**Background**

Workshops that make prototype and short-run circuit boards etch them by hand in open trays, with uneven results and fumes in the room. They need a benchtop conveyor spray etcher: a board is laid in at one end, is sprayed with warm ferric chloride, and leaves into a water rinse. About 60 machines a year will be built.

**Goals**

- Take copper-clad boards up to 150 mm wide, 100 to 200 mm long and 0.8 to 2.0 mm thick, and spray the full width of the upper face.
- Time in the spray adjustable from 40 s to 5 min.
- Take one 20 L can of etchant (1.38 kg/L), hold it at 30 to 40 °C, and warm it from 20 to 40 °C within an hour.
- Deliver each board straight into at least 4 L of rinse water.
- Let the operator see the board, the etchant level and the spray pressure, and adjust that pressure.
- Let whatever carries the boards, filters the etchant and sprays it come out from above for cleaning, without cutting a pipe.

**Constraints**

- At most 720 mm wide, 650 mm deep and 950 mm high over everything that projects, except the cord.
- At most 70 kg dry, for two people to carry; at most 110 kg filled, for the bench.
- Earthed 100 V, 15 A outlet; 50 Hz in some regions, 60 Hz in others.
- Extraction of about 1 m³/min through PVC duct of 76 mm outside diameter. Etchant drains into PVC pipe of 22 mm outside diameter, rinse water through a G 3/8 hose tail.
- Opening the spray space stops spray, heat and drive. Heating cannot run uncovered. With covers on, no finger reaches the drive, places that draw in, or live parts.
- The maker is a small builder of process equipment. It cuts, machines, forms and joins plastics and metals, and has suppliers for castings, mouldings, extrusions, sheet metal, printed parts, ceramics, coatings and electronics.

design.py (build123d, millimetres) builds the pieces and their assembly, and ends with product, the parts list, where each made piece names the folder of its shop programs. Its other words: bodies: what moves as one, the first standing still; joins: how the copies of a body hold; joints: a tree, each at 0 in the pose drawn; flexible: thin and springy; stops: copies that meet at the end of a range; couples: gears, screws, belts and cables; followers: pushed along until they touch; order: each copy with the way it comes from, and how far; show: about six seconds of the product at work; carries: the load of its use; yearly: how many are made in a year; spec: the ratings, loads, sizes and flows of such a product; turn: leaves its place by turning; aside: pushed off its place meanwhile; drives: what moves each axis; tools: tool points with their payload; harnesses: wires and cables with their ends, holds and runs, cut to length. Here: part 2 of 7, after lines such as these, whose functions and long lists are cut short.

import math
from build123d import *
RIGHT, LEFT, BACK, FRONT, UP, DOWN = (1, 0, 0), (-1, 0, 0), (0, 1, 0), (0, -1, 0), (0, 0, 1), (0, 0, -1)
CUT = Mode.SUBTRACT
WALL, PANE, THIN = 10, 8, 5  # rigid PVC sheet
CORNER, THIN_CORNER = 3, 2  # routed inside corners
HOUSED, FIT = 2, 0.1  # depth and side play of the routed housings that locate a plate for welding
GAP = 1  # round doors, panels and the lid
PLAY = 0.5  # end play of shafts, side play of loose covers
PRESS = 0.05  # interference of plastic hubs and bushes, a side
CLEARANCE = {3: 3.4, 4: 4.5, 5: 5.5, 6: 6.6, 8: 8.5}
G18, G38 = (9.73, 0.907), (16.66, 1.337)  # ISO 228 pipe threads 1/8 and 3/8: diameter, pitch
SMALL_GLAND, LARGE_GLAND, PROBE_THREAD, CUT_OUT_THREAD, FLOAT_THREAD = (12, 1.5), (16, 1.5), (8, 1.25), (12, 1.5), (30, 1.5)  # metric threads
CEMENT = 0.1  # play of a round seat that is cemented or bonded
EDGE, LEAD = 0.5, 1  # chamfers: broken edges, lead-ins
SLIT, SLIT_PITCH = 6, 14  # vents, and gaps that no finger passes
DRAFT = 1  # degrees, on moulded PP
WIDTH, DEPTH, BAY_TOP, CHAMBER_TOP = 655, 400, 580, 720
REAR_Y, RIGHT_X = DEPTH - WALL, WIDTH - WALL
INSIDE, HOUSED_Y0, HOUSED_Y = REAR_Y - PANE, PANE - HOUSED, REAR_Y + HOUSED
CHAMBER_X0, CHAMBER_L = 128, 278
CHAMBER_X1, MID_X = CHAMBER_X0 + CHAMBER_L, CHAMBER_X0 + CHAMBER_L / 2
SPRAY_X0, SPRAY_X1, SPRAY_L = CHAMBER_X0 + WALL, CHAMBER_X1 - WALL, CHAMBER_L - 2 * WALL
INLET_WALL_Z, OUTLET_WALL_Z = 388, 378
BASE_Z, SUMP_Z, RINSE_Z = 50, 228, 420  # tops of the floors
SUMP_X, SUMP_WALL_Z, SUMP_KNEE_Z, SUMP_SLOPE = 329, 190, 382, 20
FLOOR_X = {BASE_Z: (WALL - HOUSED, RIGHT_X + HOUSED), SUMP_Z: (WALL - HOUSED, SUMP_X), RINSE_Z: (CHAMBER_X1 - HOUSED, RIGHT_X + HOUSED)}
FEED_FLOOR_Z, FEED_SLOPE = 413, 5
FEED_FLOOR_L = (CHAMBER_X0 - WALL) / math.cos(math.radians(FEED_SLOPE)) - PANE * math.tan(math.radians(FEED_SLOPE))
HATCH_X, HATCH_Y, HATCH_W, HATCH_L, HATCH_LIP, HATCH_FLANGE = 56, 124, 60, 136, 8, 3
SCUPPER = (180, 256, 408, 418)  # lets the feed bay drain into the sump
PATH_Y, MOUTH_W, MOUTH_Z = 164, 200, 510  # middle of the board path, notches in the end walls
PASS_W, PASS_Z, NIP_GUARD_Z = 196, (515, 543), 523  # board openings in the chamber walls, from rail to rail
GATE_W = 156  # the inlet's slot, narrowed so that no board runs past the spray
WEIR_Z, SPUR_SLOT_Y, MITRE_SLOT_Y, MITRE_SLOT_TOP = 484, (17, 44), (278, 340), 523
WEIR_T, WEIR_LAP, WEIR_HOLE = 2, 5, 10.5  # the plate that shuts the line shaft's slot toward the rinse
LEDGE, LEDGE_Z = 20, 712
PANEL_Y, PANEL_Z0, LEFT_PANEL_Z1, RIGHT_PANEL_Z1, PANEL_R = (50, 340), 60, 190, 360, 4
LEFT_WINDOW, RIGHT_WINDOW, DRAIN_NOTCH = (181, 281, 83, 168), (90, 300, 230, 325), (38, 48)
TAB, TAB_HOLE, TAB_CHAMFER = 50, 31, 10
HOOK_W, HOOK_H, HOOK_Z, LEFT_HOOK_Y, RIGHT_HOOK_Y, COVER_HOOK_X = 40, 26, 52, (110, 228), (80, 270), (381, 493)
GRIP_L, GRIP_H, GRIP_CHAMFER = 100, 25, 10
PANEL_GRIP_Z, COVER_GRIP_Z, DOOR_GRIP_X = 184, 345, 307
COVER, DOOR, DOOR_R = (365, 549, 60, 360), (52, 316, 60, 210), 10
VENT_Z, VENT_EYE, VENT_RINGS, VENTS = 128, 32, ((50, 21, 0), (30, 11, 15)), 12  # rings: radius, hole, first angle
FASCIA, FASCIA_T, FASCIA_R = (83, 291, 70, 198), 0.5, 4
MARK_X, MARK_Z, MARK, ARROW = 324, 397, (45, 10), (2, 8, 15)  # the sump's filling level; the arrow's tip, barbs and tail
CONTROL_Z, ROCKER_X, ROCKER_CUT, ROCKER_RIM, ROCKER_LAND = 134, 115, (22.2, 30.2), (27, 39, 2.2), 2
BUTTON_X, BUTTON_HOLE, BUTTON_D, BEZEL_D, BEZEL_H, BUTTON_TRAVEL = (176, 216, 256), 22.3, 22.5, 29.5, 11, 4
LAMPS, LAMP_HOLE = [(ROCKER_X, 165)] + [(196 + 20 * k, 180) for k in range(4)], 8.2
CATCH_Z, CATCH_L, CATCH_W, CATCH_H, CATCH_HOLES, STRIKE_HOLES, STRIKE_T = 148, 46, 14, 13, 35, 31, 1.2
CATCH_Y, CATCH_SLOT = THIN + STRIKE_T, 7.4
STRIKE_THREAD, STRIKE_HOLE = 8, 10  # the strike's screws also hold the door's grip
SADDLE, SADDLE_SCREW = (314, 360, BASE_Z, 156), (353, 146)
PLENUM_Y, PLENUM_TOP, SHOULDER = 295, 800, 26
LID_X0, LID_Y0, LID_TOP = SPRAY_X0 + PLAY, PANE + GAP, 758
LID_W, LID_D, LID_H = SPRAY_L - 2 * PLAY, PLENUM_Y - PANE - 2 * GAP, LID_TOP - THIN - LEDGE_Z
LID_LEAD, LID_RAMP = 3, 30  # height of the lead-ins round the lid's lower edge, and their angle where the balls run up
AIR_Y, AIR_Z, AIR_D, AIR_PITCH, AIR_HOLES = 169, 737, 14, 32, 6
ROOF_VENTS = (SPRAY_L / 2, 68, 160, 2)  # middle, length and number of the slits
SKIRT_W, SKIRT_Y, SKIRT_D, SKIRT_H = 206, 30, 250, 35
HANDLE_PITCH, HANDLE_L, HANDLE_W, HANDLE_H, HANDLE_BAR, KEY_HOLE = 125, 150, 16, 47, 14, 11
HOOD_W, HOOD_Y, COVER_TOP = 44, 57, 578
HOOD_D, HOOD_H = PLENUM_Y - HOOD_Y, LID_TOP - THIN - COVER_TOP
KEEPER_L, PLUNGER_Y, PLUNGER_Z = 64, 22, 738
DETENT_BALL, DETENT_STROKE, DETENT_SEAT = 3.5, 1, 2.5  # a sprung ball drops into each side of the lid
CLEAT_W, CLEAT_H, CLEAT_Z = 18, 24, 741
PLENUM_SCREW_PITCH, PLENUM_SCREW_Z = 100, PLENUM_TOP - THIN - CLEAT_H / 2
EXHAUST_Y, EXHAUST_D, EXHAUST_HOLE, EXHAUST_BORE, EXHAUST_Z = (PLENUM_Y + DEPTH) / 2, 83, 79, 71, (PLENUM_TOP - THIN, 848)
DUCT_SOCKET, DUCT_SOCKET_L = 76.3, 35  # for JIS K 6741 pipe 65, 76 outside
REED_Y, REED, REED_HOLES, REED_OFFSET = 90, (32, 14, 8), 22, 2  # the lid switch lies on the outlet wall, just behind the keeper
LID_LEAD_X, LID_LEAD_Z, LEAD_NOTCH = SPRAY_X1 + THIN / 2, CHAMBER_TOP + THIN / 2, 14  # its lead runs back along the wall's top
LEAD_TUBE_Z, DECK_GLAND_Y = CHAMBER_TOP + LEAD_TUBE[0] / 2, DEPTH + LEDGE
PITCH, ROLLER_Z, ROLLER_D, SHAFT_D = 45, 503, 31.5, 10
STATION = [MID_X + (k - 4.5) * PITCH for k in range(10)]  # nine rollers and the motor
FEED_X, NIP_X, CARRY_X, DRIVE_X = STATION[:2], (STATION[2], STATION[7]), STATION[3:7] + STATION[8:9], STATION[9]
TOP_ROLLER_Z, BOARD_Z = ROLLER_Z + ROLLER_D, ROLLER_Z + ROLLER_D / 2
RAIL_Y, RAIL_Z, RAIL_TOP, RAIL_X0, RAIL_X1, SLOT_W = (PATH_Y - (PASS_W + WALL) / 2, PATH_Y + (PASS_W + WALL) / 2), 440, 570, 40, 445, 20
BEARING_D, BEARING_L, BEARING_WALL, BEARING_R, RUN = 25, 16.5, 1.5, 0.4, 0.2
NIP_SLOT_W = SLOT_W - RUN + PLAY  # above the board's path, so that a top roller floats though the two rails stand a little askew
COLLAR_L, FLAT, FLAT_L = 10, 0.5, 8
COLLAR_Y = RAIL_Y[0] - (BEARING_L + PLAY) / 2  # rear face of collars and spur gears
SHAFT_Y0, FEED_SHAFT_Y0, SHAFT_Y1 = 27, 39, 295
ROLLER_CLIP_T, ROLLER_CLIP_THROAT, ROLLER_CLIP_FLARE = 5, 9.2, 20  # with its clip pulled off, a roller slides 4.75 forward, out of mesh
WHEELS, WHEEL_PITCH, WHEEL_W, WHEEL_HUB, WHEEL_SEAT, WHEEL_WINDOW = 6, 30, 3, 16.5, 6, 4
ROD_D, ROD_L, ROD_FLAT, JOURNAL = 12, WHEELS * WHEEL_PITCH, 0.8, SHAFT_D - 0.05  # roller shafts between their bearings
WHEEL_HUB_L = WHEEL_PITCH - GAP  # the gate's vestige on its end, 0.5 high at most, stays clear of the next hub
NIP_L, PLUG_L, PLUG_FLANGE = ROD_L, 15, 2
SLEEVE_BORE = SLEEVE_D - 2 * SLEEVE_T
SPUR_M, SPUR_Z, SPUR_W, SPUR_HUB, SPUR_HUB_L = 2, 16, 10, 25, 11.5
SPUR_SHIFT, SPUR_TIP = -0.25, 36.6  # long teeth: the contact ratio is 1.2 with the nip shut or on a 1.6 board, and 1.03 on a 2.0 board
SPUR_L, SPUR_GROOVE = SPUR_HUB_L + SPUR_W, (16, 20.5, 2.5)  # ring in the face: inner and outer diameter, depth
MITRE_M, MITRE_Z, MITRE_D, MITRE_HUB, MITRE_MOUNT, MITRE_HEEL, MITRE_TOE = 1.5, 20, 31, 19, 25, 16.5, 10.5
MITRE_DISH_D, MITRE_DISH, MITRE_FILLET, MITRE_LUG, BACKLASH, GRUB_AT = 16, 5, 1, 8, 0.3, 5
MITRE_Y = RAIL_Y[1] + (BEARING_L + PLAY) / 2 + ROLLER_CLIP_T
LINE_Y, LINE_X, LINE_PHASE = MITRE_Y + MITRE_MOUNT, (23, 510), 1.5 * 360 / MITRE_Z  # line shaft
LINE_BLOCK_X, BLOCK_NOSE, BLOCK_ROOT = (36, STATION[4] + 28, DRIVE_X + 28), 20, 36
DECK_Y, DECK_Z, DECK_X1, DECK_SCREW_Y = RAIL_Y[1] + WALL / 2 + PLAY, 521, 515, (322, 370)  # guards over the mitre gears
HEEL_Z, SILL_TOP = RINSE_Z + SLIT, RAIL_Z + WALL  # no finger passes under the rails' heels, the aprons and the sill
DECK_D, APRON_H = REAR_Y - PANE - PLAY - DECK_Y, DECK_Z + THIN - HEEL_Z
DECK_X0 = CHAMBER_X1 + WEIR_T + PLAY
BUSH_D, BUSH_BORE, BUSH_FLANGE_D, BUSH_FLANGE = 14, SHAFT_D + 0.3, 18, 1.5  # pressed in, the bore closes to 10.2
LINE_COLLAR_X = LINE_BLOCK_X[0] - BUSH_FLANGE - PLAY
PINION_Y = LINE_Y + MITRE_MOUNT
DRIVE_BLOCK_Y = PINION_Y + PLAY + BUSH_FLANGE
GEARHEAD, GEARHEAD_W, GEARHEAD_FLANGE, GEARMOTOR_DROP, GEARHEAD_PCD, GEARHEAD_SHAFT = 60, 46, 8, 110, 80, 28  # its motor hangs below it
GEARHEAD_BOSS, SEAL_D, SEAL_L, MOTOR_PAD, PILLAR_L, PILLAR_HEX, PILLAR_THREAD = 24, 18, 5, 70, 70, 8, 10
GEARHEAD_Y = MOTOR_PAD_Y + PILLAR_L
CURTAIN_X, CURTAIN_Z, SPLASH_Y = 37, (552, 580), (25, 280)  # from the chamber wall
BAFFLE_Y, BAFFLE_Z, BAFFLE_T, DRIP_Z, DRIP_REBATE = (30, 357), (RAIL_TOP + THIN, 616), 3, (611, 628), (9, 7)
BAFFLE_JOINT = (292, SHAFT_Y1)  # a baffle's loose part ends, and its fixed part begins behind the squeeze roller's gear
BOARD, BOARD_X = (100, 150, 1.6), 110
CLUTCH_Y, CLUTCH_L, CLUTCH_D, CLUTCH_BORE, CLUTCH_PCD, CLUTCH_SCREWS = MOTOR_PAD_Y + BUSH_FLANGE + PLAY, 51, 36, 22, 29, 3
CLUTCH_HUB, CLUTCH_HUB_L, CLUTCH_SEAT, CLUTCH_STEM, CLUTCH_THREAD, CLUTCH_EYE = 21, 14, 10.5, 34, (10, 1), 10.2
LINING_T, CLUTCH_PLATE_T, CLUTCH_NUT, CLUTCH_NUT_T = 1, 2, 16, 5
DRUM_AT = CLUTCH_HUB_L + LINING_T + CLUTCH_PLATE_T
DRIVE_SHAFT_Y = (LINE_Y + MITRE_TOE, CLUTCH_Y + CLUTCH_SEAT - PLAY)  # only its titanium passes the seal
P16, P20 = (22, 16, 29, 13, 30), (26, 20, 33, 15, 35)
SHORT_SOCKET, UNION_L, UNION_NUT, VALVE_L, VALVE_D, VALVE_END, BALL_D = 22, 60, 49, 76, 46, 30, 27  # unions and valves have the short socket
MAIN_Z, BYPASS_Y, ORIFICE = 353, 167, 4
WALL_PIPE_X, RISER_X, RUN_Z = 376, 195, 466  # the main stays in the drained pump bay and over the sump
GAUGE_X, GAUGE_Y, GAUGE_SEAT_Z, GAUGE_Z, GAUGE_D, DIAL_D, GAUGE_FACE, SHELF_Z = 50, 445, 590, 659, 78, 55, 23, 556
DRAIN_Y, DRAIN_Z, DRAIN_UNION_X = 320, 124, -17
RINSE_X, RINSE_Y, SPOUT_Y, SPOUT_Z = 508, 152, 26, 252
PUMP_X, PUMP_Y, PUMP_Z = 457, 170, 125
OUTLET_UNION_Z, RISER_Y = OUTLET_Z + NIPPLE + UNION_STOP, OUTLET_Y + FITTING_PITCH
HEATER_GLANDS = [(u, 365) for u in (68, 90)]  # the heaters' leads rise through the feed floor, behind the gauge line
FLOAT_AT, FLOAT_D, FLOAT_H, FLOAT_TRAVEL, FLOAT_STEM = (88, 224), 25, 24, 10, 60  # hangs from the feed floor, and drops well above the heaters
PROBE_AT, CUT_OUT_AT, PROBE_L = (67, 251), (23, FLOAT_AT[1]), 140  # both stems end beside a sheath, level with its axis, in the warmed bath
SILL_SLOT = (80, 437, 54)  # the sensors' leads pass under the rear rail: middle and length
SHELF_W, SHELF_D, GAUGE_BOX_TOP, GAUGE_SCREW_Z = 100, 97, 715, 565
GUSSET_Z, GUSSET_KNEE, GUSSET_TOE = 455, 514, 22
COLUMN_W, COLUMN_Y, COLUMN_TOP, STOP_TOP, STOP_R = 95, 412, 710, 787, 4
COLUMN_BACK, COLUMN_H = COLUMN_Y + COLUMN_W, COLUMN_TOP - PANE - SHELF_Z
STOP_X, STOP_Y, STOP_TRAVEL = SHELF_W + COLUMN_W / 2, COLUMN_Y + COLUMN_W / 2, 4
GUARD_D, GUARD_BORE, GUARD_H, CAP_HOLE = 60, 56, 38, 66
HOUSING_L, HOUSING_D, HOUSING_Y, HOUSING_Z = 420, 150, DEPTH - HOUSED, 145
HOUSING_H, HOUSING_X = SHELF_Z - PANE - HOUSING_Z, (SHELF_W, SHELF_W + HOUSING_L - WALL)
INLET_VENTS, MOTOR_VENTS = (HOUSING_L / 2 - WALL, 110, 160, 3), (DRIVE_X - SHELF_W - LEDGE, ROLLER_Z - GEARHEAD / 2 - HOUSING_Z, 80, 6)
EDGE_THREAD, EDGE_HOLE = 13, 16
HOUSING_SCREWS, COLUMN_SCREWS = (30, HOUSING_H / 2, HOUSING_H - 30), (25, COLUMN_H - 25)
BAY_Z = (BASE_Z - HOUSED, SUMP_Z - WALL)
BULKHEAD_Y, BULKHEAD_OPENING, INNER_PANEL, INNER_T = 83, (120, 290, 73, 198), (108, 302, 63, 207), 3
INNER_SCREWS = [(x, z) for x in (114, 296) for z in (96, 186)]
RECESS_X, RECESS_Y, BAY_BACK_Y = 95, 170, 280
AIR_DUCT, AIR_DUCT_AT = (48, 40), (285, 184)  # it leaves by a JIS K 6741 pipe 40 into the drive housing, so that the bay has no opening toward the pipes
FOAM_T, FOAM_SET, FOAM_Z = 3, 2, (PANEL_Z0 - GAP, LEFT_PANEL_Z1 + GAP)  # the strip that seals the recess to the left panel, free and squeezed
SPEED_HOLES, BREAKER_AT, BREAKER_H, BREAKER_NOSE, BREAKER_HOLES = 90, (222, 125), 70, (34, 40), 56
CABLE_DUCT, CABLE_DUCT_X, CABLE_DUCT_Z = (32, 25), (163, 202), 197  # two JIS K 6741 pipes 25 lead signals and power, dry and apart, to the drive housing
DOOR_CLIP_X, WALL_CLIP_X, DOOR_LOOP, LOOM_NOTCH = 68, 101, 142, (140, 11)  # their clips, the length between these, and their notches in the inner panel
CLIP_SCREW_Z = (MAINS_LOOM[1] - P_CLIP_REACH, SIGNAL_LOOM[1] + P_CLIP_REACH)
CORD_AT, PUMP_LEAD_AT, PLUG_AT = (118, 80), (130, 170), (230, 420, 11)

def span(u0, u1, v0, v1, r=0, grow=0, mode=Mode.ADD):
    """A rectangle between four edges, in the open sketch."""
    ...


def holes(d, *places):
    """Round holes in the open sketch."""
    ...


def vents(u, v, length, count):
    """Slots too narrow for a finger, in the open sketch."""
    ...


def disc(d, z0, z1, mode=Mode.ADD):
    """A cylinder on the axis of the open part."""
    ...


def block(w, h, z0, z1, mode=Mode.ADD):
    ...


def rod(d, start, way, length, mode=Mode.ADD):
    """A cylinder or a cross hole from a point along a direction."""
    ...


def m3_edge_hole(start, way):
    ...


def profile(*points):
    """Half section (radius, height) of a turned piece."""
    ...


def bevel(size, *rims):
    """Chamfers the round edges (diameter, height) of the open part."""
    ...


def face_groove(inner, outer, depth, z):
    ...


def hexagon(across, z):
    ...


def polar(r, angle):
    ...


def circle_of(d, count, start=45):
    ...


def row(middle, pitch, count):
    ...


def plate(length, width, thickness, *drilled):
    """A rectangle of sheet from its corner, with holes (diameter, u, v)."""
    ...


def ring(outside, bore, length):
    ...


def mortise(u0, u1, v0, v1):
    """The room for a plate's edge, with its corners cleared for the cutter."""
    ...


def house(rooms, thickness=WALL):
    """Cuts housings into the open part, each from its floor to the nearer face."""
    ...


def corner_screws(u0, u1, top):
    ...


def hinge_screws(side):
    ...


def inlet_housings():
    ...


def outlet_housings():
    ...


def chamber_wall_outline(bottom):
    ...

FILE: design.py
def make_sump_wall():
    """Bent hot, so that its slope roofs the pump bay; the square upper edge leaves a vee for the weld."""
    inner, outer = WALL, 2 * WALL
    knee = Vector(outer, SUMP_KNEE_Z - SUMP_WALL_Z)
    along, normal = Vector(polar(1, SUMP_SLOPE)), Vector(polar(1, SUMP_SLOPE + 90))
    slope = along * ((SPRAY_X1 - SUMP_X - (knee + normal * inner).X) / along.X)
    with BuildPart() as wall:
        with BuildSketch(Plane.XZ):
            with BuildLine():
                Polyline((WALL, knee.Y), (WALL, 0), (0, 0), (0, knee.Y))
                RadiusArc((0, knee.Y), knee + normal * outer, outer)
                Polyline(knee + normal * outer, knee + normal * outer + slope, knee + normal * inner + slope, knee + normal * inner)
                RadiusArc(knee + normal * inner, (WALL, knee.Y), -inner)
            make_face()
        extrude(amount=INSIDE, dir=BACK)
        rod(P16[0], (0, BYPASS_Y - PANE, MAIN_Z - SUMP_WALL_Z), RIGHT, WALL, CUT)
        rod(P16[0], (WALL_PIPE_X - SUMP_X, RISER_Y - PANE, knee.Y), UP, RUN_Z - SUMP_KNEE_Z, CUT)  # the main rises through the slope
    return wall.part


def make_inlet_wall():
    with BuildPart() as wall:
        with BuildSketch():
            chamber_wall_outline(INLET_WALL_Z)
            span(*SCUPPER, CORNER, mode=CUT)
            holes(P16[0], (RISER_Y, RUN_Z))  # the gauge line is welded in
        extrude(amount=WALL)
        house(inlet_housings())
    return wall.part


def make_outlet_wall():
    with BuildPart() as wall:
        with BuildSketch():
            chamber_wall_outline(OUTLET_WALL_Z)
        extrude(amount=WALL)
        house(outlet_housings())
        for y in row(REED_Y, REED_HOLES, 2):  # screws of the lid switch
            m3_edge_hole((y, CHAMBER_TOP, WALL / 2), FRONT)
    return wall.part


def make_gear_window():  # cemented into its slot, it keeps fingers from the spur gears
    with BuildPart() as pane:
        with BuildSketch():
            span(*SPUR_SLOT_Y, WEIR_Z, RAIL_TOP, CORNER, -CEMENT / 2)
        extrude(amount=THIN)
    return pane.part


def make_nip_guard():
    """Where the rollers draw in, it leaves a slot for the board alone; its legs keep the board under the spray."""
    with BuildPart() as guard:
        with BuildSketch():
            span(0, PASS_W - CEMENT, 0, PASS_Z[1] - PASS_Z[0] - CEMENT)
            span(*row((PASS_W - CEMENT) / 2, GATE_W, 2), -THIN, NIP_GUARD_Z - PASS_Z[0] - CEMENT, THIN_CORNER, mode=CUT)
        extrude(amount=THIN)
    return guard.part


def make_weir_plate():  # keeps rinse water and spray apart; it is cemented last, centred on the shaft by a shim
    with BuildPart() as weir:
        with BuildSketch():
            span(*MITRE_SLOT_Y, WEIR_Z, MITRE_SLOT_TOP, CORNER, WEIR_LAP)
            holes(WEIR_HOLE, (LINE_Y, ROLLER_Z))
        extrude(amount=WEIR_T)
    return weir.part


def make_spill_elbow():
    drop, tail, bore = 20, 40, 9
    with BuildPart() as fitting:
        disc(G38[0], 0, WALL - GAP)
        extrude(hexagon(22, 0), -THIN)
        disc(18, -drop - PANE, 0)
        rod(12, (0, 0, -drop), BACK, tail)
        for y in (tail - 4, tail - 10, tail - 16):  # barbs
            rod(13, (0, y, -drop), BACK, 2)
        disc(bore + 2, -drop - THIN, WALL, CUT)
        rod(bore, (0, 0, -drop), BACK, tail, CUT)
    return fitting.part


def make_rinse_floor():
    with BuildPart() as floor:
        with BuildSketch():
            span(*FLOOR_X[RINSE_Z], HOUSED_Y0, HOUSED_Y)
            holes(P16[0], (RINSE_X, RINSE_Y))
        extrude(amount=WALL)
    return floor.part


def make_feed_floor():
    with BuildPart() as floor:
        with BuildSketch():
            span(0, FEED_FLOOR_L, PANE + FIT, REAR_Y - FIT)
            with Locations((HATCH_X, HATCH_Y)):
                RectangleRounded(HATCH_W + GAP, HATCH_L + GAP, CORNER, mode=CUT)
            holes(SMALL_GLAND[0], *HEATER_GLANDS)
            for size, place in ((FLOAT_THREAD, FLOAT_AT), (PROBE_THREAD, PROBE_AT), (CUT_OUT_THREAD, CUT_OUT_AT)):
                holes(size[0], place)
        extrude(amount=PANE)
    return floor.part


def make_filler_hatch():
    with BuildPart() as hatch:
        with BuildSketch():
            RectangleRounded(HATCH_W + 2 * HATCH_LIP, HATCH_L + 2 * HATCH_LIP, CORNER)
        extrude(amount=HATCH_FLANGE)
        with BuildSketch():
            RectangleRounded(HATCH_W, HATCH_L, CORNER)
        extrude(amount=HATCH_FLANGE - PANE)
    return hatch.part


def make_front_ledge():
    return plate(SPRAY_L + 2 * HOUSED, LEDGE, LEDGE)


def make_side_ledge():
    return plate(LEDGE, REAR_Y - HOUSED_Y0 - LEDGE, LEDGE)


def make_feed_ledge():
    return plate(CHAMBER_X0 - WALL, PANE, PANE)


def make_rinse_ledge():
    return plate(RIGHT_X - CHAMBER_X1, PANE, PANE)


def make_splash_baffle():
    return plate(BAFFLE_JOINT[0] - BAFFLE_Y[0], BAFFLE_Z[1] - BAFFLE_Z[0], BAFFLE_T)


def make_baffle_end():  # it stays on the wall, so that the loose cover is shorter than the lid's opening
    return plate(BAFFLE_Y[1] - BAFFLE_JOINT[1], BAFFLE_Z[1] - BAFFLE_Z[0], BAFFLE_T)


def make_drip_strip():
    """Welded to the wall along its top, it laps the loose baffle, so that what runs down the wall stays in the chamber."""
    length = BAFFLE_Y[1] - BAFFLE_Y[0]
    with BuildPart() as strip:
        add(plate(length, DRIP_Z[1] - DRIP_Z[0], WALL))
        add(plate(length, *DRIP_REBATE), mode=CUT)
    return strip.part


def make_splash_roof():
    return plate(CURTAIN_X, SPLASH_Y[1] - SPLASH_Y[0], THIN)


def make_splash_curtain():
    with BuildPart() as curtain:
        with BuildSketch():
            span(*SPLASH_Y, *CURTAIN_Z)
            for y in RAIL_Y:  # notched over the rails
                span(y - WALL / 2 - 2, y + WALL / 2 + 2, CURTAIN_Z[0] - WALL, RAIL_TOP + PLAY, 2, mode=CUT)
        extrude(amount=THIN)
    return curtain.part


def make_bulkhead():
    with BuildPart() as wall:
        with BuildSketch():
            span(WALL, SUMP_X, *BAY_Z)
            span(*BULKHEAD_OPENING, CORNER, mode=CUT)
            holes(4, *INNER_SCREWS)
            holes(3, *[(WALL_CLIP_X, z) for z in CLIP_SCREW_Z])
        extrude(amount=PANE)
    return wall.part


def make_recess_side():  # blind, since wet gloves work beside it; its edge is notched for the foam strip
    with BuildPart() as wall:
        with BuildSketch():
            span(WALL, RECESS_X, *BAY_Z)
            span(0, WALL + FOAM_SET, FOAM_Z[0] - THIN_CORNER, FOAM_Z[1] + THIN_CORNER, THIN_CORNER, mode=CUT)
        extrude(amount=THIN)
    return wall.part


def make_recess_seal():  # drawn free, a little into the panel that squeezes it
    return plate(FOAM_T, FOAM_Z[1] - FOAM_Z[0], THIN)


def make_recess_back():
    with BuildPart() as wall:
        with BuildSketch():
            span(RECESS_Y, BAY_BACK_Y, *BAY_Z)
            with Locations(BREAKER_AT):
                RectangleRounded(BREAKER_NOSE[0] + 2, BREAKER_NOSE[1] + 2, CORNER, mode=CUT)
            holes(CLEARANCE[4], *[(BREAKER_AT[0], z) for z in row(BREAKER_AT[1], BREAKER_HOLES, 2)])
        extrude(amount=THIN)
    return wall.part


def make_bay_back():
    with BuildPart() as wall:
        with BuildSketch():
            span(RECESS_X, SUMP_X, *BAY_Z)
            holes(CABLE_DUCT[0] + 2 * FIT, *[(x, CABLE_DUCT_Z) for x in CABLE_DUCT_X])
            holes(LARGE_GLAND[0], CORD_AT)
            holes(AIR_DUCT[0], AIR_DUCT_AT)
        extrude(amount=THIN)
    return wall.part


def make_air_duct():
    return ring(*AIR_DUCT, DEPTH - BAY_BACK_Y)


def make_cable_duct():  # chamfered outside to enter its holes, and inside to spare the cables
    length = DEPTH - BAY_BACK_Y
    with BuildPart() as duct:
        add(ring(*CABLE_DUCT, length))
        bevel(LEAD, *[(d, z) for d in CABLE_DUCT for z in (0, length)])
    return duct.part


def make_bay_side():
    with BuildPart() as wall:
        with BuildSketch():
            span(BULKHEAD_Y + PANE, BAY_BACK_Y, *BAY_Z)
            holes(LARGE_GLAND[0], PUMP_LEAD_AT)
        extrude(amount=THIN)
    return wall.part


# ---------------------------------------------------------------- Panels, pump cover and door

def service_panel_outline(top, window):
    span(*PANEL_Y, PANEL_Z0, top, PANEL_R)
    span(*window, CORNER, mode=CUT)  # a hand reaches the drain valve here
    holes(CLEARANCE[5], *corner_screws(*PANEL_Y, top))


def make_left_panel():
    with BuildPart() as panel:
        with BuildSketch():
            service_panel_outline(LEFT_PANEL_Z1, LEFT_WINDOW)
            span(DRAIN_Y - DRAIN_NOTCH[0] / 2, DEPTH, *row(DRAIN_Z, DRAIN_NOTCH[1], 2), CORNER, mode=CUT)
        extrude(amount=WALL)
    return panel.part


def make_right_panel():
    with BuildPart() as panel:
        with BuildSketch():
            service_panel_outline(RIGHT_PANEL_Z1, RIGHT_WINDOW)
        extrude(amount=WALL)
    return panel.part


def make_corner_tab():
    """Lies behind the corner of an opening; its origin is the M5 hole."""
    with BuildPart() as tab:
        with BuildSketch() as outline:
            span(TAB_HOLE - TAB, TAB_HOLE, TAB_HOLE - TAB, TAB_HOLE)
            chamfer(outline.vertices().group_by(Axis.Y)[0].sort_by(Axis.X)[0], TAB_CHAMFER)
            holes(5, (0, 0))
        extrude(amount=WALL)
    return tab.part


def make_hook():
    with BuildPart() as hook:
        with BuildSketch():
            span(0, HOOK_W, 0, HOOK_H, CORNER)
        extrude(amount=THIN)
    return hook.part


def make_grip():
    with BuildPart() as grip:
        with BuildSketch() as outline:
            span(-GRIP_L / 2, GRIP_L / 2, 0, GRIP_H)
            chamfer(outline.vertices().group_by(Axis.Y)[-1], GRIP_CHAMFER)
        extrude(amount=PANE)
    return grip.part


def make_door_grip():
    with BuildPart() as grip:
        add(make_grip())
        for u in row(CATCH_Z - CONTROL_Z, STRIKE_HOLES, 2):
            rod(3, (u, 0, PANE / 2), BACK, STRIKE_THREAD, CUT)
            rod(2.5, (u, 0, PANE / 2), BACK, STRIKE_HOLE, CUT)
    return grip.part


def make_pump_cover():
    with BuildPart() as cover:
        with BuildSketch():
            span(*COVER, DOOR_R)
            holes(CLEARANCE[5], *corner_screws(*COVER[:2], COVER[3]))
            with Locations((PUMP_X, VENT_Z)):
                Circle(VENT_EYE / 2, mode=CUT)
                for radius, d, start in VENT_RINGS:
                    with PolarLocations(radius, VENTS, start):
                        Circle(d / 2, mode=CUT)
        extrude(amount=PANE)
    return cover.part


def control_holes(ease=0):
    holes(BUTTON_HOLE, *[(x, CONTROL_Z) for x in BUTTON_X])  # IEC 60947-5-1, 22 mm
    holes(LAMP_HOLE, *LAMPS)
    with Locations((ROCKER_X, CONTROL_Z)):
        RectangleRounded(ROCKER_CUT[0] + ease, ROCKER_CUT[1] + ease, 1, mode=CUT)


def make_door():
    with BuildPart() as door:
        with BuildSketch():
            span(*DOOR, DOOR_R)
            control_holes()
            holes(CLEARANCE[4], *hinge_screws(1), *[(DOOR_GRIP_X, z) for z in row(CATCH_Z, STRIKE_HOLES, 2)])  # clear the cones of the M3 heads
        extrude(amount=THIN)
        with BuildSketch():  # thinned for the rocker's snaps
            with Locations((ROCKER_X, CONTROL_Z)):
                RectangleRounded(ROCKER_CUT[0] + 8, ROCKER_CUT[1] + 8, CORNER)
        extrude(amount=THIN - ROCKER_LAND, mode=CUT)
    return door.part


def make_fascia():
    with BuildPart() as fascia:
        with BuildSketch():
            span(*FASCIA, FASCIA_R)
            control_holes(2 * GAP)
        extrude(amount=FASCIA_T)
    return fascia.part


def make_level_mark():
    (length, height), (tip, barbs, tail) = MARK, ARROW
    with BuildPart() as mark:
        with BuildSketch():
            span(0, length, *row(0, height, 2), FASCIA_R)
            Polygon((tip, 0), (barbs, -0.3 * height), (barbs, 0.3 * height), align=None, mode=CUT)
            span(barbs, tail, *row(0, 0.2 * height, 2), mode=CUT)
        extrude(amount=FASCIA_T)
    return mark.part


def make_catch_block():
    return plate(CATCH_W + 2, CATCH_L, WALL, *[(3, CATCH_Y + CATCH_SLOT - PANE, v) for v in row(CATCH_L / 2, CATCH_HOLES, 2)])

def make_valve_saddle():
    with BuildPart() as saddle:
        with BuildSketch():
            span(*SADDLE)
            with Locations((DRAIN_Y - VALVE_END / 2, DRAIN_Z)):
                SlotCenterToCenter(VALVE_END, VALVE_END, mode=CUT)
            holes(5, SADDLE_SCREW)
        extrude(amount=WALL)
    return saddle.part


# ---------------------------------------------------------------- Lid, bay covers, fume hoods and exhaust

def air_holes(middle, height):
    """Fumes pass from the hoods through the double lid to the exhaust."""
    return [(AIR_D, u, height) for u in row(middle, AIR_PITCH, AIR_HOLES)]


def make_lid_top():
    return plate(LID_W, LID_D, THIN, *[(CLEARANCE[6], LID_W / 2, v) for v in row(PATH_Y - LID_Y0, HANDLE_PITCH, 2)])


def make_lid_side():
    ramp = LID_LEAD * math.tan(math.radians(LID_RAMP))
    with BuildPart() as side:
        add(plate(LID_D, LID_H, PANE, *air_holes(AIR_Y - LID_Y0, AIR_Z - LEDGE_Z), (DETENT_SEAT, PLUNGER_Y - LID_Y0, PLUNGER_Z - LEDGE_Z)))
        chamfer(side.edges().filter_by(Axis.Z).group_by(Axis.Y)[0], LID_LEAD)
        with BuildSketch(Plane.YZ):  # on both faces, so that left and right are alike
            Polygon((0, 0), (LID_LEAD, 0), (0, ramp), align=None)
            Polygon((0, PANE), (0, PANE - ramp), (LID_LEAD, PANE), align=None)
        extrude(amount=LID_D, mode=CUT)
    return side.part


def make_lid_front():
    return plate(LID_W - 2 * PANE, LID_H - THIN, THIN)


def make_lid_back():
    return plate(LID_W - 2 * PANE, LID_H - THIN, THIN, *air_holes(LID_W / 2 - PANE, AIR_Z - LEDGE_Z - THIN))


def make_lid_floor():  # the large holes reach the handle's screws and drain the lid, the small ones hold its magnet
    width = LID_W - 2 * PANE
    with BuildPart() as floor:
        add(plate(width, LID_D, THIN, *[(KEY_HOLE, width / 2, v) for v in row(PATH_Y - LID_Y0, HANDLE_PITCH, 2)],
                  *[(3, width - GAP - REED[1] / 2 - REED_OFFSET, v) for v in row(REED_Y - LID_Y0, REED_HOLES, 2)]))
        chamfer(floor.edges().filter_by(Axis.X).group_by(Axis.Z)[0], LID_LEAD)
    return floor.part


def make_skirt_side():
    return plate(SKIRT_D, SKIRT_H, PANE)


def make_skirt_end():
    return plate(SKIRT_W - 2 * PANE, SKIRT_H, THIN)


def make_lid_keeper():
    return plate(KEEPER_L, LID_TOP - THIN - CHAMBER_TOP, WALL, (6, PLUNGER_Y - PANE, PLUNGER_Z - CHAMBER_TOP))


def make_hood_cleat():
    return plate(CLEAT_W, CLEAT_H, WALL, (5, CLEAT_W / 2, CLEAT_H / 2))


def bay_cover(length):
    """Its x runs away from the chamber wall; the notch opens the bay to its hood."""
    with BuildPart() as cover:
        with BuildSketch():
            span(PLAY, length - PLAY, PANE + PLAY, REAR_Y - PLAY)
            span(-WALL, HOOD_W - THIN, HOOD_Y + THIN, PLENUM_Y - THIN, CORNER, mode=CUT)
        extrude(amount=PANE)
    return cover.part


def make_feed_cover():
    return bay_cover(CHAMBER_X0 - WALL)


def make_rinse_cover():
    return bay_cover(RIGHT_X - CHAMBER_X1)


def make_hood_side():
    return plate(HOOD_D, HOOD_H, THIN)


def make_hood_front():
    return plate(HOOD_W - THIN, HOOD_H, THIN, (CLEARANCE[5], CLEAT_W / 2, CLEAT_Z - COVER_TOP))


def make_hood_back():
    return plate(HOOD_W - THIN, HOOD_H, THIN)


def make_hood_top():
    return plate(HOOD_W + WALL, HOOD_D, THIN)


def vented(length, width, thickness, slits):
    with BuildPart() as sheet:
        with BuildSketch():
            span(0, length, 0, width)
            vents(*slits)
        extrude(amount=thickness)
    return sheet.part


def make_chamber_roof():  # its slits let air through and hold spray back
    return vented(SPRAY_L, REAR_Y - PLENUM_Y, PANE, ROOF_VENTS)


def gable(inset):
    """Section of the exhaust plenum, so far inside its skin."""
    half, top = CHAMBER_L / 2 - inset, PLENUM_TOP - CHAMBER_TOP - inset
    with BuildSketch() as outline:
        span(-half, half, 0, top)
        chamfer(outline.vertices().group_by(Axis.Y)[-1], SHOULDER - inset * (2 - math.sqrt(2)))
        fillet(outline.vertices().filter_by_position(Axis.Y, 1, top + 1), 2 * THIN - inset)
    return outline.sketch


def make_plenum_roof():
    with BuildPart() as roof:
        extrude(gable(0), DEPTH - PLENUM_Y)
        extrude(gable(THIN), DEPTH - PLENUM_Y, mode=CUT)
        rod(EXHAUST_HOLE, (0, 0, DEPTH - EXHAUST_Y), BACK, PLENUM_TOP - CHAMBER_TOP, CUT)
    return roof.part


def make_plenum_front():
    with BuildPart() as end:
        extrude(gable(THIN), THIN)
        with Locations(*[(u, v, THIN) for _, u, v in air_holes(0, AIR_Z - CHAMBER_TOP)]):
            Hole(AIR_D / 2)
        with Locations((CHAMBER_L / 2 - THIN, 0, THIN)):  # lead of the lid switch
            Hole(LEAD_NOTCH / 2)
    return end.part


def make_plenum_back():  # comes off for cleaning; the lid switch's lead leaves by the notch
    with BuildPart() as cover:
        with BuildSketch():
            add(gable(THIN + PLAY))
            holes(CLEARANCE[5], *[(u, PLENUM_SCREW_Z - CHAMBER_TOP) for u in row(0, PLENUM_SCREW_PITCH, 2)])
            holes(LEAD_NOTCH, (CHAMBER_L / 2 - THIN, 0))
        extrude(amount=THIN)
    return cover.part


def make_exhaust_stub():
    length = EXHAUST_Z[1] - EXHAUST_Z[0]
    with BuildPart() as stub:
        disc(EXHAUST_HOLE - CEMENT, 0, THIN)
        disc(EXHAUST_D, THIN, length)
        disc(EXHAUST_BORE, 0, length, CUT)
        disc(DUCT_SOCKET, length - DUCT_SOCKET_L, length, CUT)
        bevel(LEAD, (DUCT_SOCKET, length), (EXHAUST_HOLE - CEMENT, 0))
        bevel(EDGE, (EXHAUST_D, length))
    return stub.part


# ---------------------------------------------------------------- Gauge box, stop column and drive housing

def make_gusset():
    top, knee = SHELF_Z - PANE - GUSSET_Z, GUSSET_KNEE - GUSSET_Z
    with BuildPart() as gusset:
        with BuildSketch():
            Polygon((0, 0), (GUSSET_TOE, 0), (SHELF_D, knee), (SHELF_D, top), (0, top), align=None)
        extrude(amount=WALL)
    return gusset.part


def make_gauge_shelf():
    return plate(SHELF_W, SHELF_D, PANE, (VALVE_END, GAUGE_X, GAUGE_Y - DEPTH))


def make_gauge_cleat():
    return plate(SHELF_D - 2 * THIN - GAP, CLEAT_W, WALL, (5, GAUGE_Y - DEPTH - THIN - PLAY, GAUGE_SCREW_Z - SHELF_Z))


def make_gauge_box_left():
    return plate(SHELF_D, GAUGE_BOX_TOP - THIN - SHELF_Z, THIN, (CLEARANCE[5], GAUGE_Y - DEPTH, GAUGE_SCREW_Z - SHELF_Z))


def make_gauge_box_right():
    return plate(SHELF_D, GAUGE_BOX_TOP - THIN - SHELF_Z, THIN)


def make_gauge_box_face():
    return plate(SHELF_W - 2 * THIN, GAUGE_BOX_TOP - THIN - SHELF_Z, THIN)


def make_gauge_box_top():
    return plate(SHELF_W, SHELF_D, THIN)


def tapped_end(depth, height, screws):
    """A side plate whose rear edge takes the M4 screws of a cover."""
    with BuildPart() as end:
        add(plate(depth, height, WALL))
        for v in screws:
            rod(4, (depth, v, WALL / 2), LEFT, EDGE_THREAD, CUT)
            rod(3.3, (depth, v, WALL / 2), LEFT, EDGE_HOLE, CUT)
    return end.part


def make_housing_side():
    return tapped_end(HOUSING_D - THIN, HOUSING_H, HOUSING_SCREWS)


def make_housing_floor():  # lets cooling air in
    return vented(HOUSING_L - 2 * WALL, HOUSING_D - THIN, THIN, INLET_VENTS)


def make_housing_deck():
    with BuildPart() as deck:
        with BuildSketch():
            span(0, HOUSING_L, 0, HOUSING_D)
            span(WALL, COLUMN_W - WALL, LEDGE, COLUMN_W, CORNER, mode=CUT)
            holes(SMALL_GLAND[0], (LID_LEAD_X - SHELF_W, DECK_GLAND_Y - HOUSING_Y))  # lead of the lid switch
        extrude(amount=PANE)
    return deck.part


def make_housing_cover():
    with BuildPart() as cover:
        with BuildSketch():
            span(0, HOUSING_L, 0, HOUSING_H)
            holes(CLEARANCE[4], *[(u, v) for u in row(HOUSING_L / 2, HOUSING_L - WALL, 2) for v in HOUSING_SCREWS])
            vents(*MOTOR_VENTS)  # behind the gearmotor
        extrude(amount=THIN)
    return cover.part


def make_column_side():
    return tapped_end(COLUMN_BACK - THIN - DEPTH, COLUMN_H, COLUMN_SCREWS)


def make_column_front():
    return plate(COLUMN_W - 2 * WALL, COLUMN_H, THIN)


def make_column_cover():
    return plate(COLUMN_W, COLUMN_H, THIN, *[(CLEARANCE[4], u, v) for u in row(COLUMN_W / 2, COLUMN_W - WALL, 2) for v in COLUMN_SCREWS])


def make_column_cap():
    return plate(COLUMN_W, COLUMN_BACK - DEPTH, PANE, (CAP_HOLE, COLUMN_W / 2, STOP_Y - DEPTH))


def make_stop_box_side():
    """Four of them chase each other round the box, each with one rounded corner."""
    with BuildPart() as side:
        Box(COLUMN_W - THIN, STOP_TOP - THIN - COLUMN_TOP, THIN, align=Align.MIN)
        fillet(side.edges().filter_by(Axis.Y).group_by(Axis.Z)[-1].sort_by(Axis.X)[0], STOP_R)
    return side.part


def make_stop_box_top():
    with BuildPart() as top:
        with BuildSketch():
            RectangleRounded(COLUMN_W, COLUMN_W, STOP_R)
            holes(BUTTON_HOLE, (0, 0))  # IEC 60947-5-1, 22 mm
        extrude(amount=THIN)
    return top.part


def make_stop_guard():
    return ring(GUARD_D, GUARD_BORE, GUARD_H)


# ---------------------------------------------------------------- Conveyor

def make_rail():
    """It passes through both chamber walls until its heel meets the outlet wall. Unclipped, a roller lifts out of its slot with its bearings."""
    with BuildPart() as rail:
        with BuildSketch():
            span(RAIL_X0, RAIL_X1, RAIL_Z, RAIL_TOP)
            span(CHAMBER_X1, RAIL_X1, HEEL_Z, RAIL_Z)
            span(CARRY_X[-1], RAIL_X1, TOP_ROLLER_Z, RAIL_TOP, mode=CUT)  # the narrow last finger is kept short
            holes(2 * CORNER, Vector(CHAMBER_X1, RAIL_Z) + Vector(polar(CORNER - FIT, 225)))
            with Locations(*[(x, RAIL_TOP) for x in STATION if x < RAIL_X1]):
                SlotCenterToCenter(2 * (RAIL_TOP - ROLLER_Z - RUN / 2), SLOT_W, rotation=90, mode=CUT)
            with Locations(*[(x, RAIL_TOP) for x in NIP_X]):
                SlotCenterToCenter(2 * (RAIL_TOP - BOARD_Z), NIP_SLOT_W, rotation=90, mode=CUT)
        extrude(amount=WALL)
    return rail.part


def bearing_neck(inset=0):
    """Its flanks keep the bearing from turning in the slot."""
    with BuildSketch() as neck:
        with Locations((BEARING_D / 4, 0)):
            SlotCenterToCenter(BEARING_D / 2, SLOT_W - RUN - 2 * inset)
        Circle(BEARING_D / 2 - GAP - inset, mode=Mode.INTERSECT)
        fillet([v for v in neck.vertices() if v.X > GAP and abs(v.Y) > GAP], CORNER - inset)
    return neck.sketch


def make_roller_bearing():
    cheek, end, hub, depth = (WALL + PLAY) / 2, BEARING_L / 2, (SHAFT_D + RUN) / 2 + BEARING_WALL, (BEARING_L - BEARING_WALL) / 2
    with BuildPart() as bearing:
        with BuildSketch(Plane.YZ):  # the cheek's inner face is drafted both ways from the parting
            Polygon((0, cheek), (BEARING_D, cheek + polar(BEARING_D, DRAFT)[1]), (BEARING_D, end), (0, end), align=None)
            mirror(about=Plane.YZ)
        extrude(amount=BEARING_D, both=True)
        disc(BEARING_D, 0, end, Mode.INTERSECT)
        extrude(bearing_neck(), end)
        fillet([e for e in bearing.edges() if abs((e @ 0.5).Z - cheek) < EDGE and math.hypot((e @ 0.5).X, (e @ 0.5).Y) < BEARING_D / 2 - EDGE], BEARING_R)
        extrude(Pos(0, 0, end) * bearing_neck(BEARING_WALL), -depth, taper=DRAFT, mode=CUT)  # cored to even walls
        with Locations((0, 0, end - depth / 2)):
            Cone(hub + polar(depth, DRAFT)[1], hub, depth)
        fillet(bearing.faces().filter_by(Axis.Z).sort_by(Axis.Z)[1].edges(), EDGE)
        mirror(about=Plane.XY)
        disc(SHAFT_D + RUN, -end, end, CUT)
        bevel(EDGE, (SHAFT_D + RUN, -end), (SHAFT_D + RUN, end))
    return bearing.part


def screw_seats(heights):
    with Locations(*[(SHAFT_D / 2, 0, z) for z in heights]):
        Box(2 * FLAT, SHAFT_D, FLAT_L, mode=CUT)


def shaft(length, flats):
    with BuildPart() as bar:
        disc(SHAFT_D, 0, length)
        bevel(LEAD, (SHAFT_D, 0), (SHAFT_D, length))
        screw_seats(flats)
    return bar.part


def axle(front, keyed=True):
    """A rod with a journal at each end; the long flat drives the wheels."""
    length, (z0, z1) = SHAFT_Y1 - front, row(PATH_Y - front, ROD_L, 2)
    with BuildPart() as bar:
        disc(JOURNAL, 0, length)
        disc(ROD_D, z0, z1)
        bevel(LEAD, (JOURNAL, 0), (JOURNAL, length))
        bevel(EDGE, (ROD_D, z0), (ROD_D, z1))
        screw_seats((COLLAR_Y - GRUB_AT - front, MITRE_Y + GRUB_AT - front))
        if keyed:
            with Locations((ROD_D / 2, 0)):
                block(2 * ROD_FLAT, ROD_D, z0, z1, CUT)
    return bar.part


def make_roller_shaft():
    return axle(SHAFT_Y0)


def make_squeeze_shaft():  # knurled under the plugs
    return axle(SHAFT_Y0, keyed=False)


def make_feed_shaft():
    return axle(FEED_SHAFT_Y0)


def make_line_shaft():
    return shaft(LINE_X[1] - LINE_X[0], [x - GRUB_AT - LINE_X[0] for x in [LINE_COLLAR_X] + [s + MITRE_MOUNT for s in STATION]])


def make_drive_shaft():
    return shaft(DRIVE_SHAFT_Y[1] - DRIVE_SHAFT_Y[0], [y - DRIVE_SHAFT_Y[0] for y in (PINION_Y - GRUB_AT, CLUTCH_Y + GRUB_AT)])


def grub_hole(height=GRUB_AT):
    rod(4, (0, 0, height), RIGHT, BEARING_D, CUT)  # M4 set screw


def make_collar():
    with BuildPart() as collar:
        add(ring(BEARING_D, SHAFT_D, COLLAR_L))
        chamfer(collar.edges().filter_by(GeomType.CIRCLE), EDGE)
        grub_hole()
    return collar.part


def make_roller_clip():  # snaps onto the journal between the rear bearing and the gear
    lip = Vector(math.sqrt(SHAFT_D ** 2 - ROLLER_CLIP_THROAT ** 2), ROLLER_CLIP_THROAT) / 2
    mouth = lip + Vector(polar(BEARING_D, ROLLER_CLIP_FLARE))
    with BuildPart() as clip:
        with BuildSketch():
            Circle(BEARING_D / 2)
            holes(SHAFT_D, (0, 0))
            Polygon((-lip.X, -lip.Y), (-lip.X, lip.Y), (-mouth.X, mouth.Y), (-mouth.X, -mouth.Y), align=None, mode=CUT)
        extrude(amount=ROLLER_CLIP_T)
    return clip.part


def make_wheel():
    """Each is pressed on against a feeler gauge laid on the last hub; the middle of the bore grips the shaft and its flat."""
    end, side, seat, hub, rim, bore = WHEEL_HUB_L / 2, WHEEL_W / 2, WHEEL_SEAT / 2, WHEEL_HUB / 2, ROLLER_D / 2, ROD_D / 2 - PRESS
    half = [(rim, side - EDGE), (rim - EDGE, side), (hub + EDGE, side), (hub, side + EDGE), (hub - polar(end - side, DRAFT)[1], end),
            (bore + polar(end - seat, DRAFT)[1], end), (bore, seat)]
    with BuildPart() as wheel:
        revolve(profile(*half, *[(r, -z) for r, z in reversed(half)]), Axis.Z)
        with Locations((bore, 0)):
            block(2 * ROD_FLAT, 0.6 * ROD_D, -seat, seat)
        with BuildSketch():
            for start in range(25, 360, 90):
                SlotArc(Edge.make_circle(rim - WHEEL_W - WHEEL_WINDOW / 2, start_angle=start, end_angle=start + 40), WHEEL_WINDOW)
        extrude(amount=WHEEL_W, both=True, mode=CUT)
    return wheel.part


def make_squeeze_tube():
    return ring(P20[0], P20[1], NIP_L - 2 * PLUG_FLANGE)


def make_squeeze_plug():
    spigot, bore = P20[1] - CEMENT, ROD_D - 2 * PRESS
    with BuildPart() as plug:
        disc(SLEEVE_BORE - GAP, 0, PLUG_FLANGE)
        disc(spigot, PLUG_FLANGE, PLUG_L)
        disc(bore, 0, PLUG_L, CUT)
        bevel(EDGE, (spigot, PLUG_L), (bore, PLUG_L))
    return plug.part


def make_squeeze_sleeve():  # its outside is drawn as fitted, and its bore a little into the tube that stretches it
    return ring(ROLLER_D, SLEEVE_BORE, NIP_L)


def involute(module, teeth, shift=0, tip_d=None):
    """Radius and half angle of a 20 degree tooth, from root to tip."""
    pitch_r = module * teeth / 2
    base, root, tip = pitch_r * math.cos(math.radians(20)), pitch_r + (shift - 1.25) * module, tip_d / 2 if tip_d else pitch_r + module

    def unrolled(r):
        pressure = math.acos(min(base / r, 1))
        return math.tan(pressure) - pressure

    half = ((math.pi + 4 * shift * math.tan(math.radians(20))) * module - BACKLASH) / (4 * pitch_r) + unrolled(pitch_r)
    return [(r, math.degrees(half - unrolled(r))) for r in (root, base, (base + tip) / 2, tip)]


def toothed(flank, teeth, z):
    """Outline of a gear at height z, with round roots."""
    with BuildSketch(Plane.XY.offset(z)) as outline:
        with BuildLine():
            for k in range(teeth):
                middle, step = 360 * k / teeth, 360 / teeth
                rising, falling, following = ([polar(r, centre + s * half) for r, half in flank] for centre, s in ((middle, -1), (middle, 1), (middle + step, -1)))
                ThreePointArc(*rising[1:])
                RadiusArc(rising[3], falling[3], -flank[3][0])
                ThreePointArc(*falling[1:])
                ThreePointArc(falling[1], polar(flank[0][0], middle + step / 2), following[1])
        make_face()
    return outline.sketch


def spur_hub():
    disc(SPUR_HUB, 0, SPUR_L)
    disc(SHAFT_D, 0, SPUR_L, CUT)
    bevel(EDGE, *[(d, z) for d in (SPUR_HUB, SHAFT_D) for z in (0, SPUR_L)])


def spur_blank():
    with BuildPart() as blank:
        disc(SPUR_TIP, SPUR_HUB_L, SPUR_HUB_L + SPUR_W)
        spur_hub()
    return blank.part


def spur_teeth():
    return toothed(involute(SPUR_M, SPUR_Z, SPUR_SHIFT, SPUR_TIP), SPUR_Z, SPUR_HUB_L)


def make_spur_gear():
    with BuildPart() as gear:
        extrude(spur_teeth(), SPUR_W, dir=UP)
        spur_hub()
        face_groove(*SPUR_GROOVE, SPUR_L)
        grub_hole()
    return gear.part


def mitre_moulding():
    """The involute of the back cone, tapering to the apex, with fully rounded roots."""
    lean, pitch_d, heel, toe = math.sqrt(0.5), MITRE_M * MITRE_Z, MITRE_MOUNT - MITRE_HEEL, MITRE_MOUNT - MITRE_TOE
    rays = [(r * lean / (pitch_d - r * lean), half / lean) for r, half in involute(MITRE_M, MITRE_Z / lean)]
    with BuildPart() as gear:
        loft([toothed([(slope * a, half) for slope, half in rays], MITRE_Z, MITRE_MOUNT - a) for a in (MITRE_HEEL, MITRE_TOE)], ruled=True)
        disc(MITRE_D, 0, toe, Mode.INTERSECT)
        with BuildSketch(Plane.XY.offset(heel)) as hub:  # its lug lengthens the set screw's thread
            Circle(MITRE_HUB / 2)
            span(0, BEARING_D / 2, *row(0, MITRE_LUG, 2), THIN_CORNER)
            fillet(hub.vertices().filter_by_position(Axis.X, 0, MITRE_HUB / 2), THIN_CORNER)
        extrude(amount=-heel, taper=DRAFT)
        with Locations((0, 0, toe - MITRE_DISH / 2)):  # dished to thin the wall
            Cone(MITRE_DISH_D / 2 - EDGE, MITRE_DISH_D / 2, MITRE_DISH, mode=CUT)
        back, dish = gear.faces().filter_by(Axis.Z).sort_by(Axis.Z)[1:3]
        fillet(back.inner_wires()[0].edges() + dish.edges(), MITRE_FILLET)
        disc(SHAFT_D, 0, toe, CUT)
    return gear.part


def make_mitre_gear():
    with BuildPart() as gear:
        add(mitre_moulding())
        grub_hole()
    return gear.part


def shaft_block(*screws):
    """Its root is housed in the rear wall, its eye takes a bush of the line shaft, and its upper edge the screws of a guard.
    The three blocks are welded and left to cool on a ground 14 mm bar, which lies in the right wall's hole and the left wall's seat."""
    reach, nose, top = HOUSED_Y - LINE_Y, BLOCK_NOSE / 2, DECK_Z - ROLLER_Z
    with BuildPart() as bracket:
        with BuildSketch() as outline:
            Polygon((-nose, -nose), (reach - WALL, top - BLOCK_ROOT), (reach, top - BLOCK_ROOT), (reach, top), (-nose, top), align=None)
            fillet(outline.vertices().group_by(Axis.X)[0], CORNER)
            holes(BUSH_D, (0, 0))
        extrude(amount=PANE)
        for y in screws:
            rod(4, (y - LINE_Y, top, PANE / 2), FRONT, EDGE_THREAD, CUT)
            rod(3.3, (y - LINE_Y, top, PANE / 2), FRONT, EDGE_HOLE, CUT)
    return bracket.part


def make_line_block():
    return shaft_block()


def make_end_block():
    return shaft_block(*DECK_SCREW_Y)


def make_corner_block():  # holds the drive block square to the line shaft
    with BuildPart() as bracket:
        add(shaft_block(*DECK_SCREW_Y))
        extrude(mortise(DRIVE_BLOCK_Y - LINE_Y, DRIVE_BLOCK_Y + PANE - LINE_Y, *row(0, BLOCK_NOSE, 2)), PANE, dir=UP, mode=CUT)
    return bracket.part


def guard_deck(x0, x1, block_x):
    return plate(x1 - x0, DECK_D, THIN, *[(CLEARANCE[4], block_x + PANE / 2 - x0, y - DECK_Y) for y in DECK_SCREW_Y])


def make_feed_guard():
    return guard_deck(WALL + PLAY, CHAMBER_X0 - PLAY, LINE_BLOCK_X[0])


def make_feed_apron():  # shuts the gap between the left wall and the rear rail
    return plate(RAIL_X0 - WALL - 2 * PLAY, APRON_H, THIN)


def make_feed_sill():  # shuts the gap between the rear rail and the sloping floor
    fall = math.tan(math.radians(FEED_SLOPE))
    foot = [(x, FEED_FLOOR_Z + PANE + SLIT - (x - WALL) * fall) for x in (RAIL_X0, CHAMBER_X0)]
    with BuildPart() as sill:
        with BuildSketch():
            Polygon(*foot, (CHAMBER_X0, SILL_TOP), (RAIL_X0, SILL_TOP), align=None)
            vents(*SILL_SLOT, 1)
        extrude(amount=THIN)
    return sill.part


def make_drive_guard():  # keeps the hand that fetches a board from the gears
    return guard_deck(DECK_X0, DECK_X1, LINE_BLOCK_X[2])


def make_drive_apron():
    return plate(DECK_X1 + THIN - RAIL_X1 - PLAY, APRON_H, THIN)


def make_side_apron():
    return plate(DECK_D, APRON_H, THIN)


def make_drive_block():
    with BuildPart() as bracket:
        with BuildSketch():
            span(0, LINE_BLOCK_X[2] + PANE - DRIVE_X, *row(0, BLOCK_NOSE, 2))
            Circle(BLOCK_NOSE / 2)
            holes(BUSH_D, (0, 0))
        extrude(amount=PANE)
    return bracket.part


def make_line_bush():  # the hub beside its flange keeps it in its block
    seat = BUSH_D + 2 * PRESS
    with BuildPart() as bush:
        disc(seat, 0, PANE)
        disc(BUSH_FLANGE_D, -BUSH_FLANGE, 0)
        disc(BUSH_BORE, -BUSH_FLANGE, PANE, CUT)
        bevel(EDGE, (seat, PANE), (BUSH_BORE, PANE), (BUSH_BORE, -BUSH_FLANGE))
    return bush.part


def make_motor_pad():  # backs the shaft seal and holds the drive shaft's outer bush
    with BuildPart() as pad:
        with BuildSketch():
            RectangleRounded(MOTOR_PAD, MOTOR_PAD, CORNER)
            holes(4, *circle_of(GEARHEAD_PCD, 4))
            holes(BUSH_D, (0, 0))
        extrude(amount=WALL + HOUSED)
    return pad.part


def make_motor_pillar():
    with BuildPart() as pillar:
        extrude(hexagon(PILLAR_HEX, 0), PILLAR_L)
        disc(4, -PILLAR_THREAD, 0)
        disc(4, PILLAR_L - PILLAR_THREAD, PILLAR_L, CUT)
    return pillar.part


def make_gearmotor_case():
    barrel, axis = GEARHEAD - GAP, GEARHEAD / 2
    with BuildPart() as case:
        rod(barrel, (-MOTOR_PAD / 2, 0, axis), LEFT, GEARMOTOR_DROP - MOTOR_PAD / 2)
        fillet(case.edges().sort_by(Axis.X)[0], 3)
        with BuildSketch():
            RectangleRounded(MOTOR_PAD, MOTOR_PAD, 4)
            holes(CLEARANCE[4], *circle_of(GEARHEAD_PCD, 4))
        extrude(amount=GEARHEAD_FLANGE)
        with BuildSketch():
            RectangleRounded(MOTOR_PAD, GEARHEAD_W, 4)
        extrude(amount=GEARHEAD)
        with Locations(Plane((14 - GEARMOTOR_DROP, 0, axis), z_dir=LEFT).location):  # joint of the end shield
            face_groove(barrel - GAP, GEARHEAD, EDGE, 0)
        disc(GEARHEAD_BOSS, -3, 0)
        disc(SHAFT_D + 0.05, -3, 20, CUT)
    return case.part


def make_gearmotor_shaft():
    return shaft(GEARHEAD_SHAFT + 20, (CLUTCH_Y + CLUTCH_L - GRUB_AT - GEARHEAD_Y + GEARHEAD_SHAFT,))


def make_shaft_seal():
    return ring(SEAL_D, SHAFT_D, SEAL_L)


def make_hole_plug():
    with BuildPart() as plug:
        disc(BUSH_D, -PANE, 0)
        disc(BUSH_FLANGE_D, 0, 2)
    return plug.part


def make_copper_board():
    with BuildPart() as board:
        block(*BOARD[:2], 0, BOARD[2])
    return board.part

# ---------------------------------------------------------------- Slip clutch: the motor turns drum and plate, the linings drag the hub along

def make_clutch_hub():
    stem = CLUTCH_THREAD[0]
    with BuildPart() as hub:
        disc(CLUTCH_HUB, 0, CLUTCH_HUB_L)
        disc(stem, CLUTCH_HUB_L, CLUTCH_STEM)
        disc(SHAFT_D, 0, CLUTCH_SEAT, CUT)
        bevel(EDGE, (CLUTCH_HUB, 0), (SHAFT_D, 0))
        bevel(LEAD, (stem, CLUTCH_STEM))
        with Locations((stem / 2, 0)):  # flat for the washer
            block(2 * ROD_FLAT, stem, DRUM_AT, CLUTCH_STEM, CUT)
        grub_hole()
    return hub.part


def make_clutch_lining():
    return ring(CLUTCH_HUB, CLUTCH_EYE + EDGE, LINING_T)
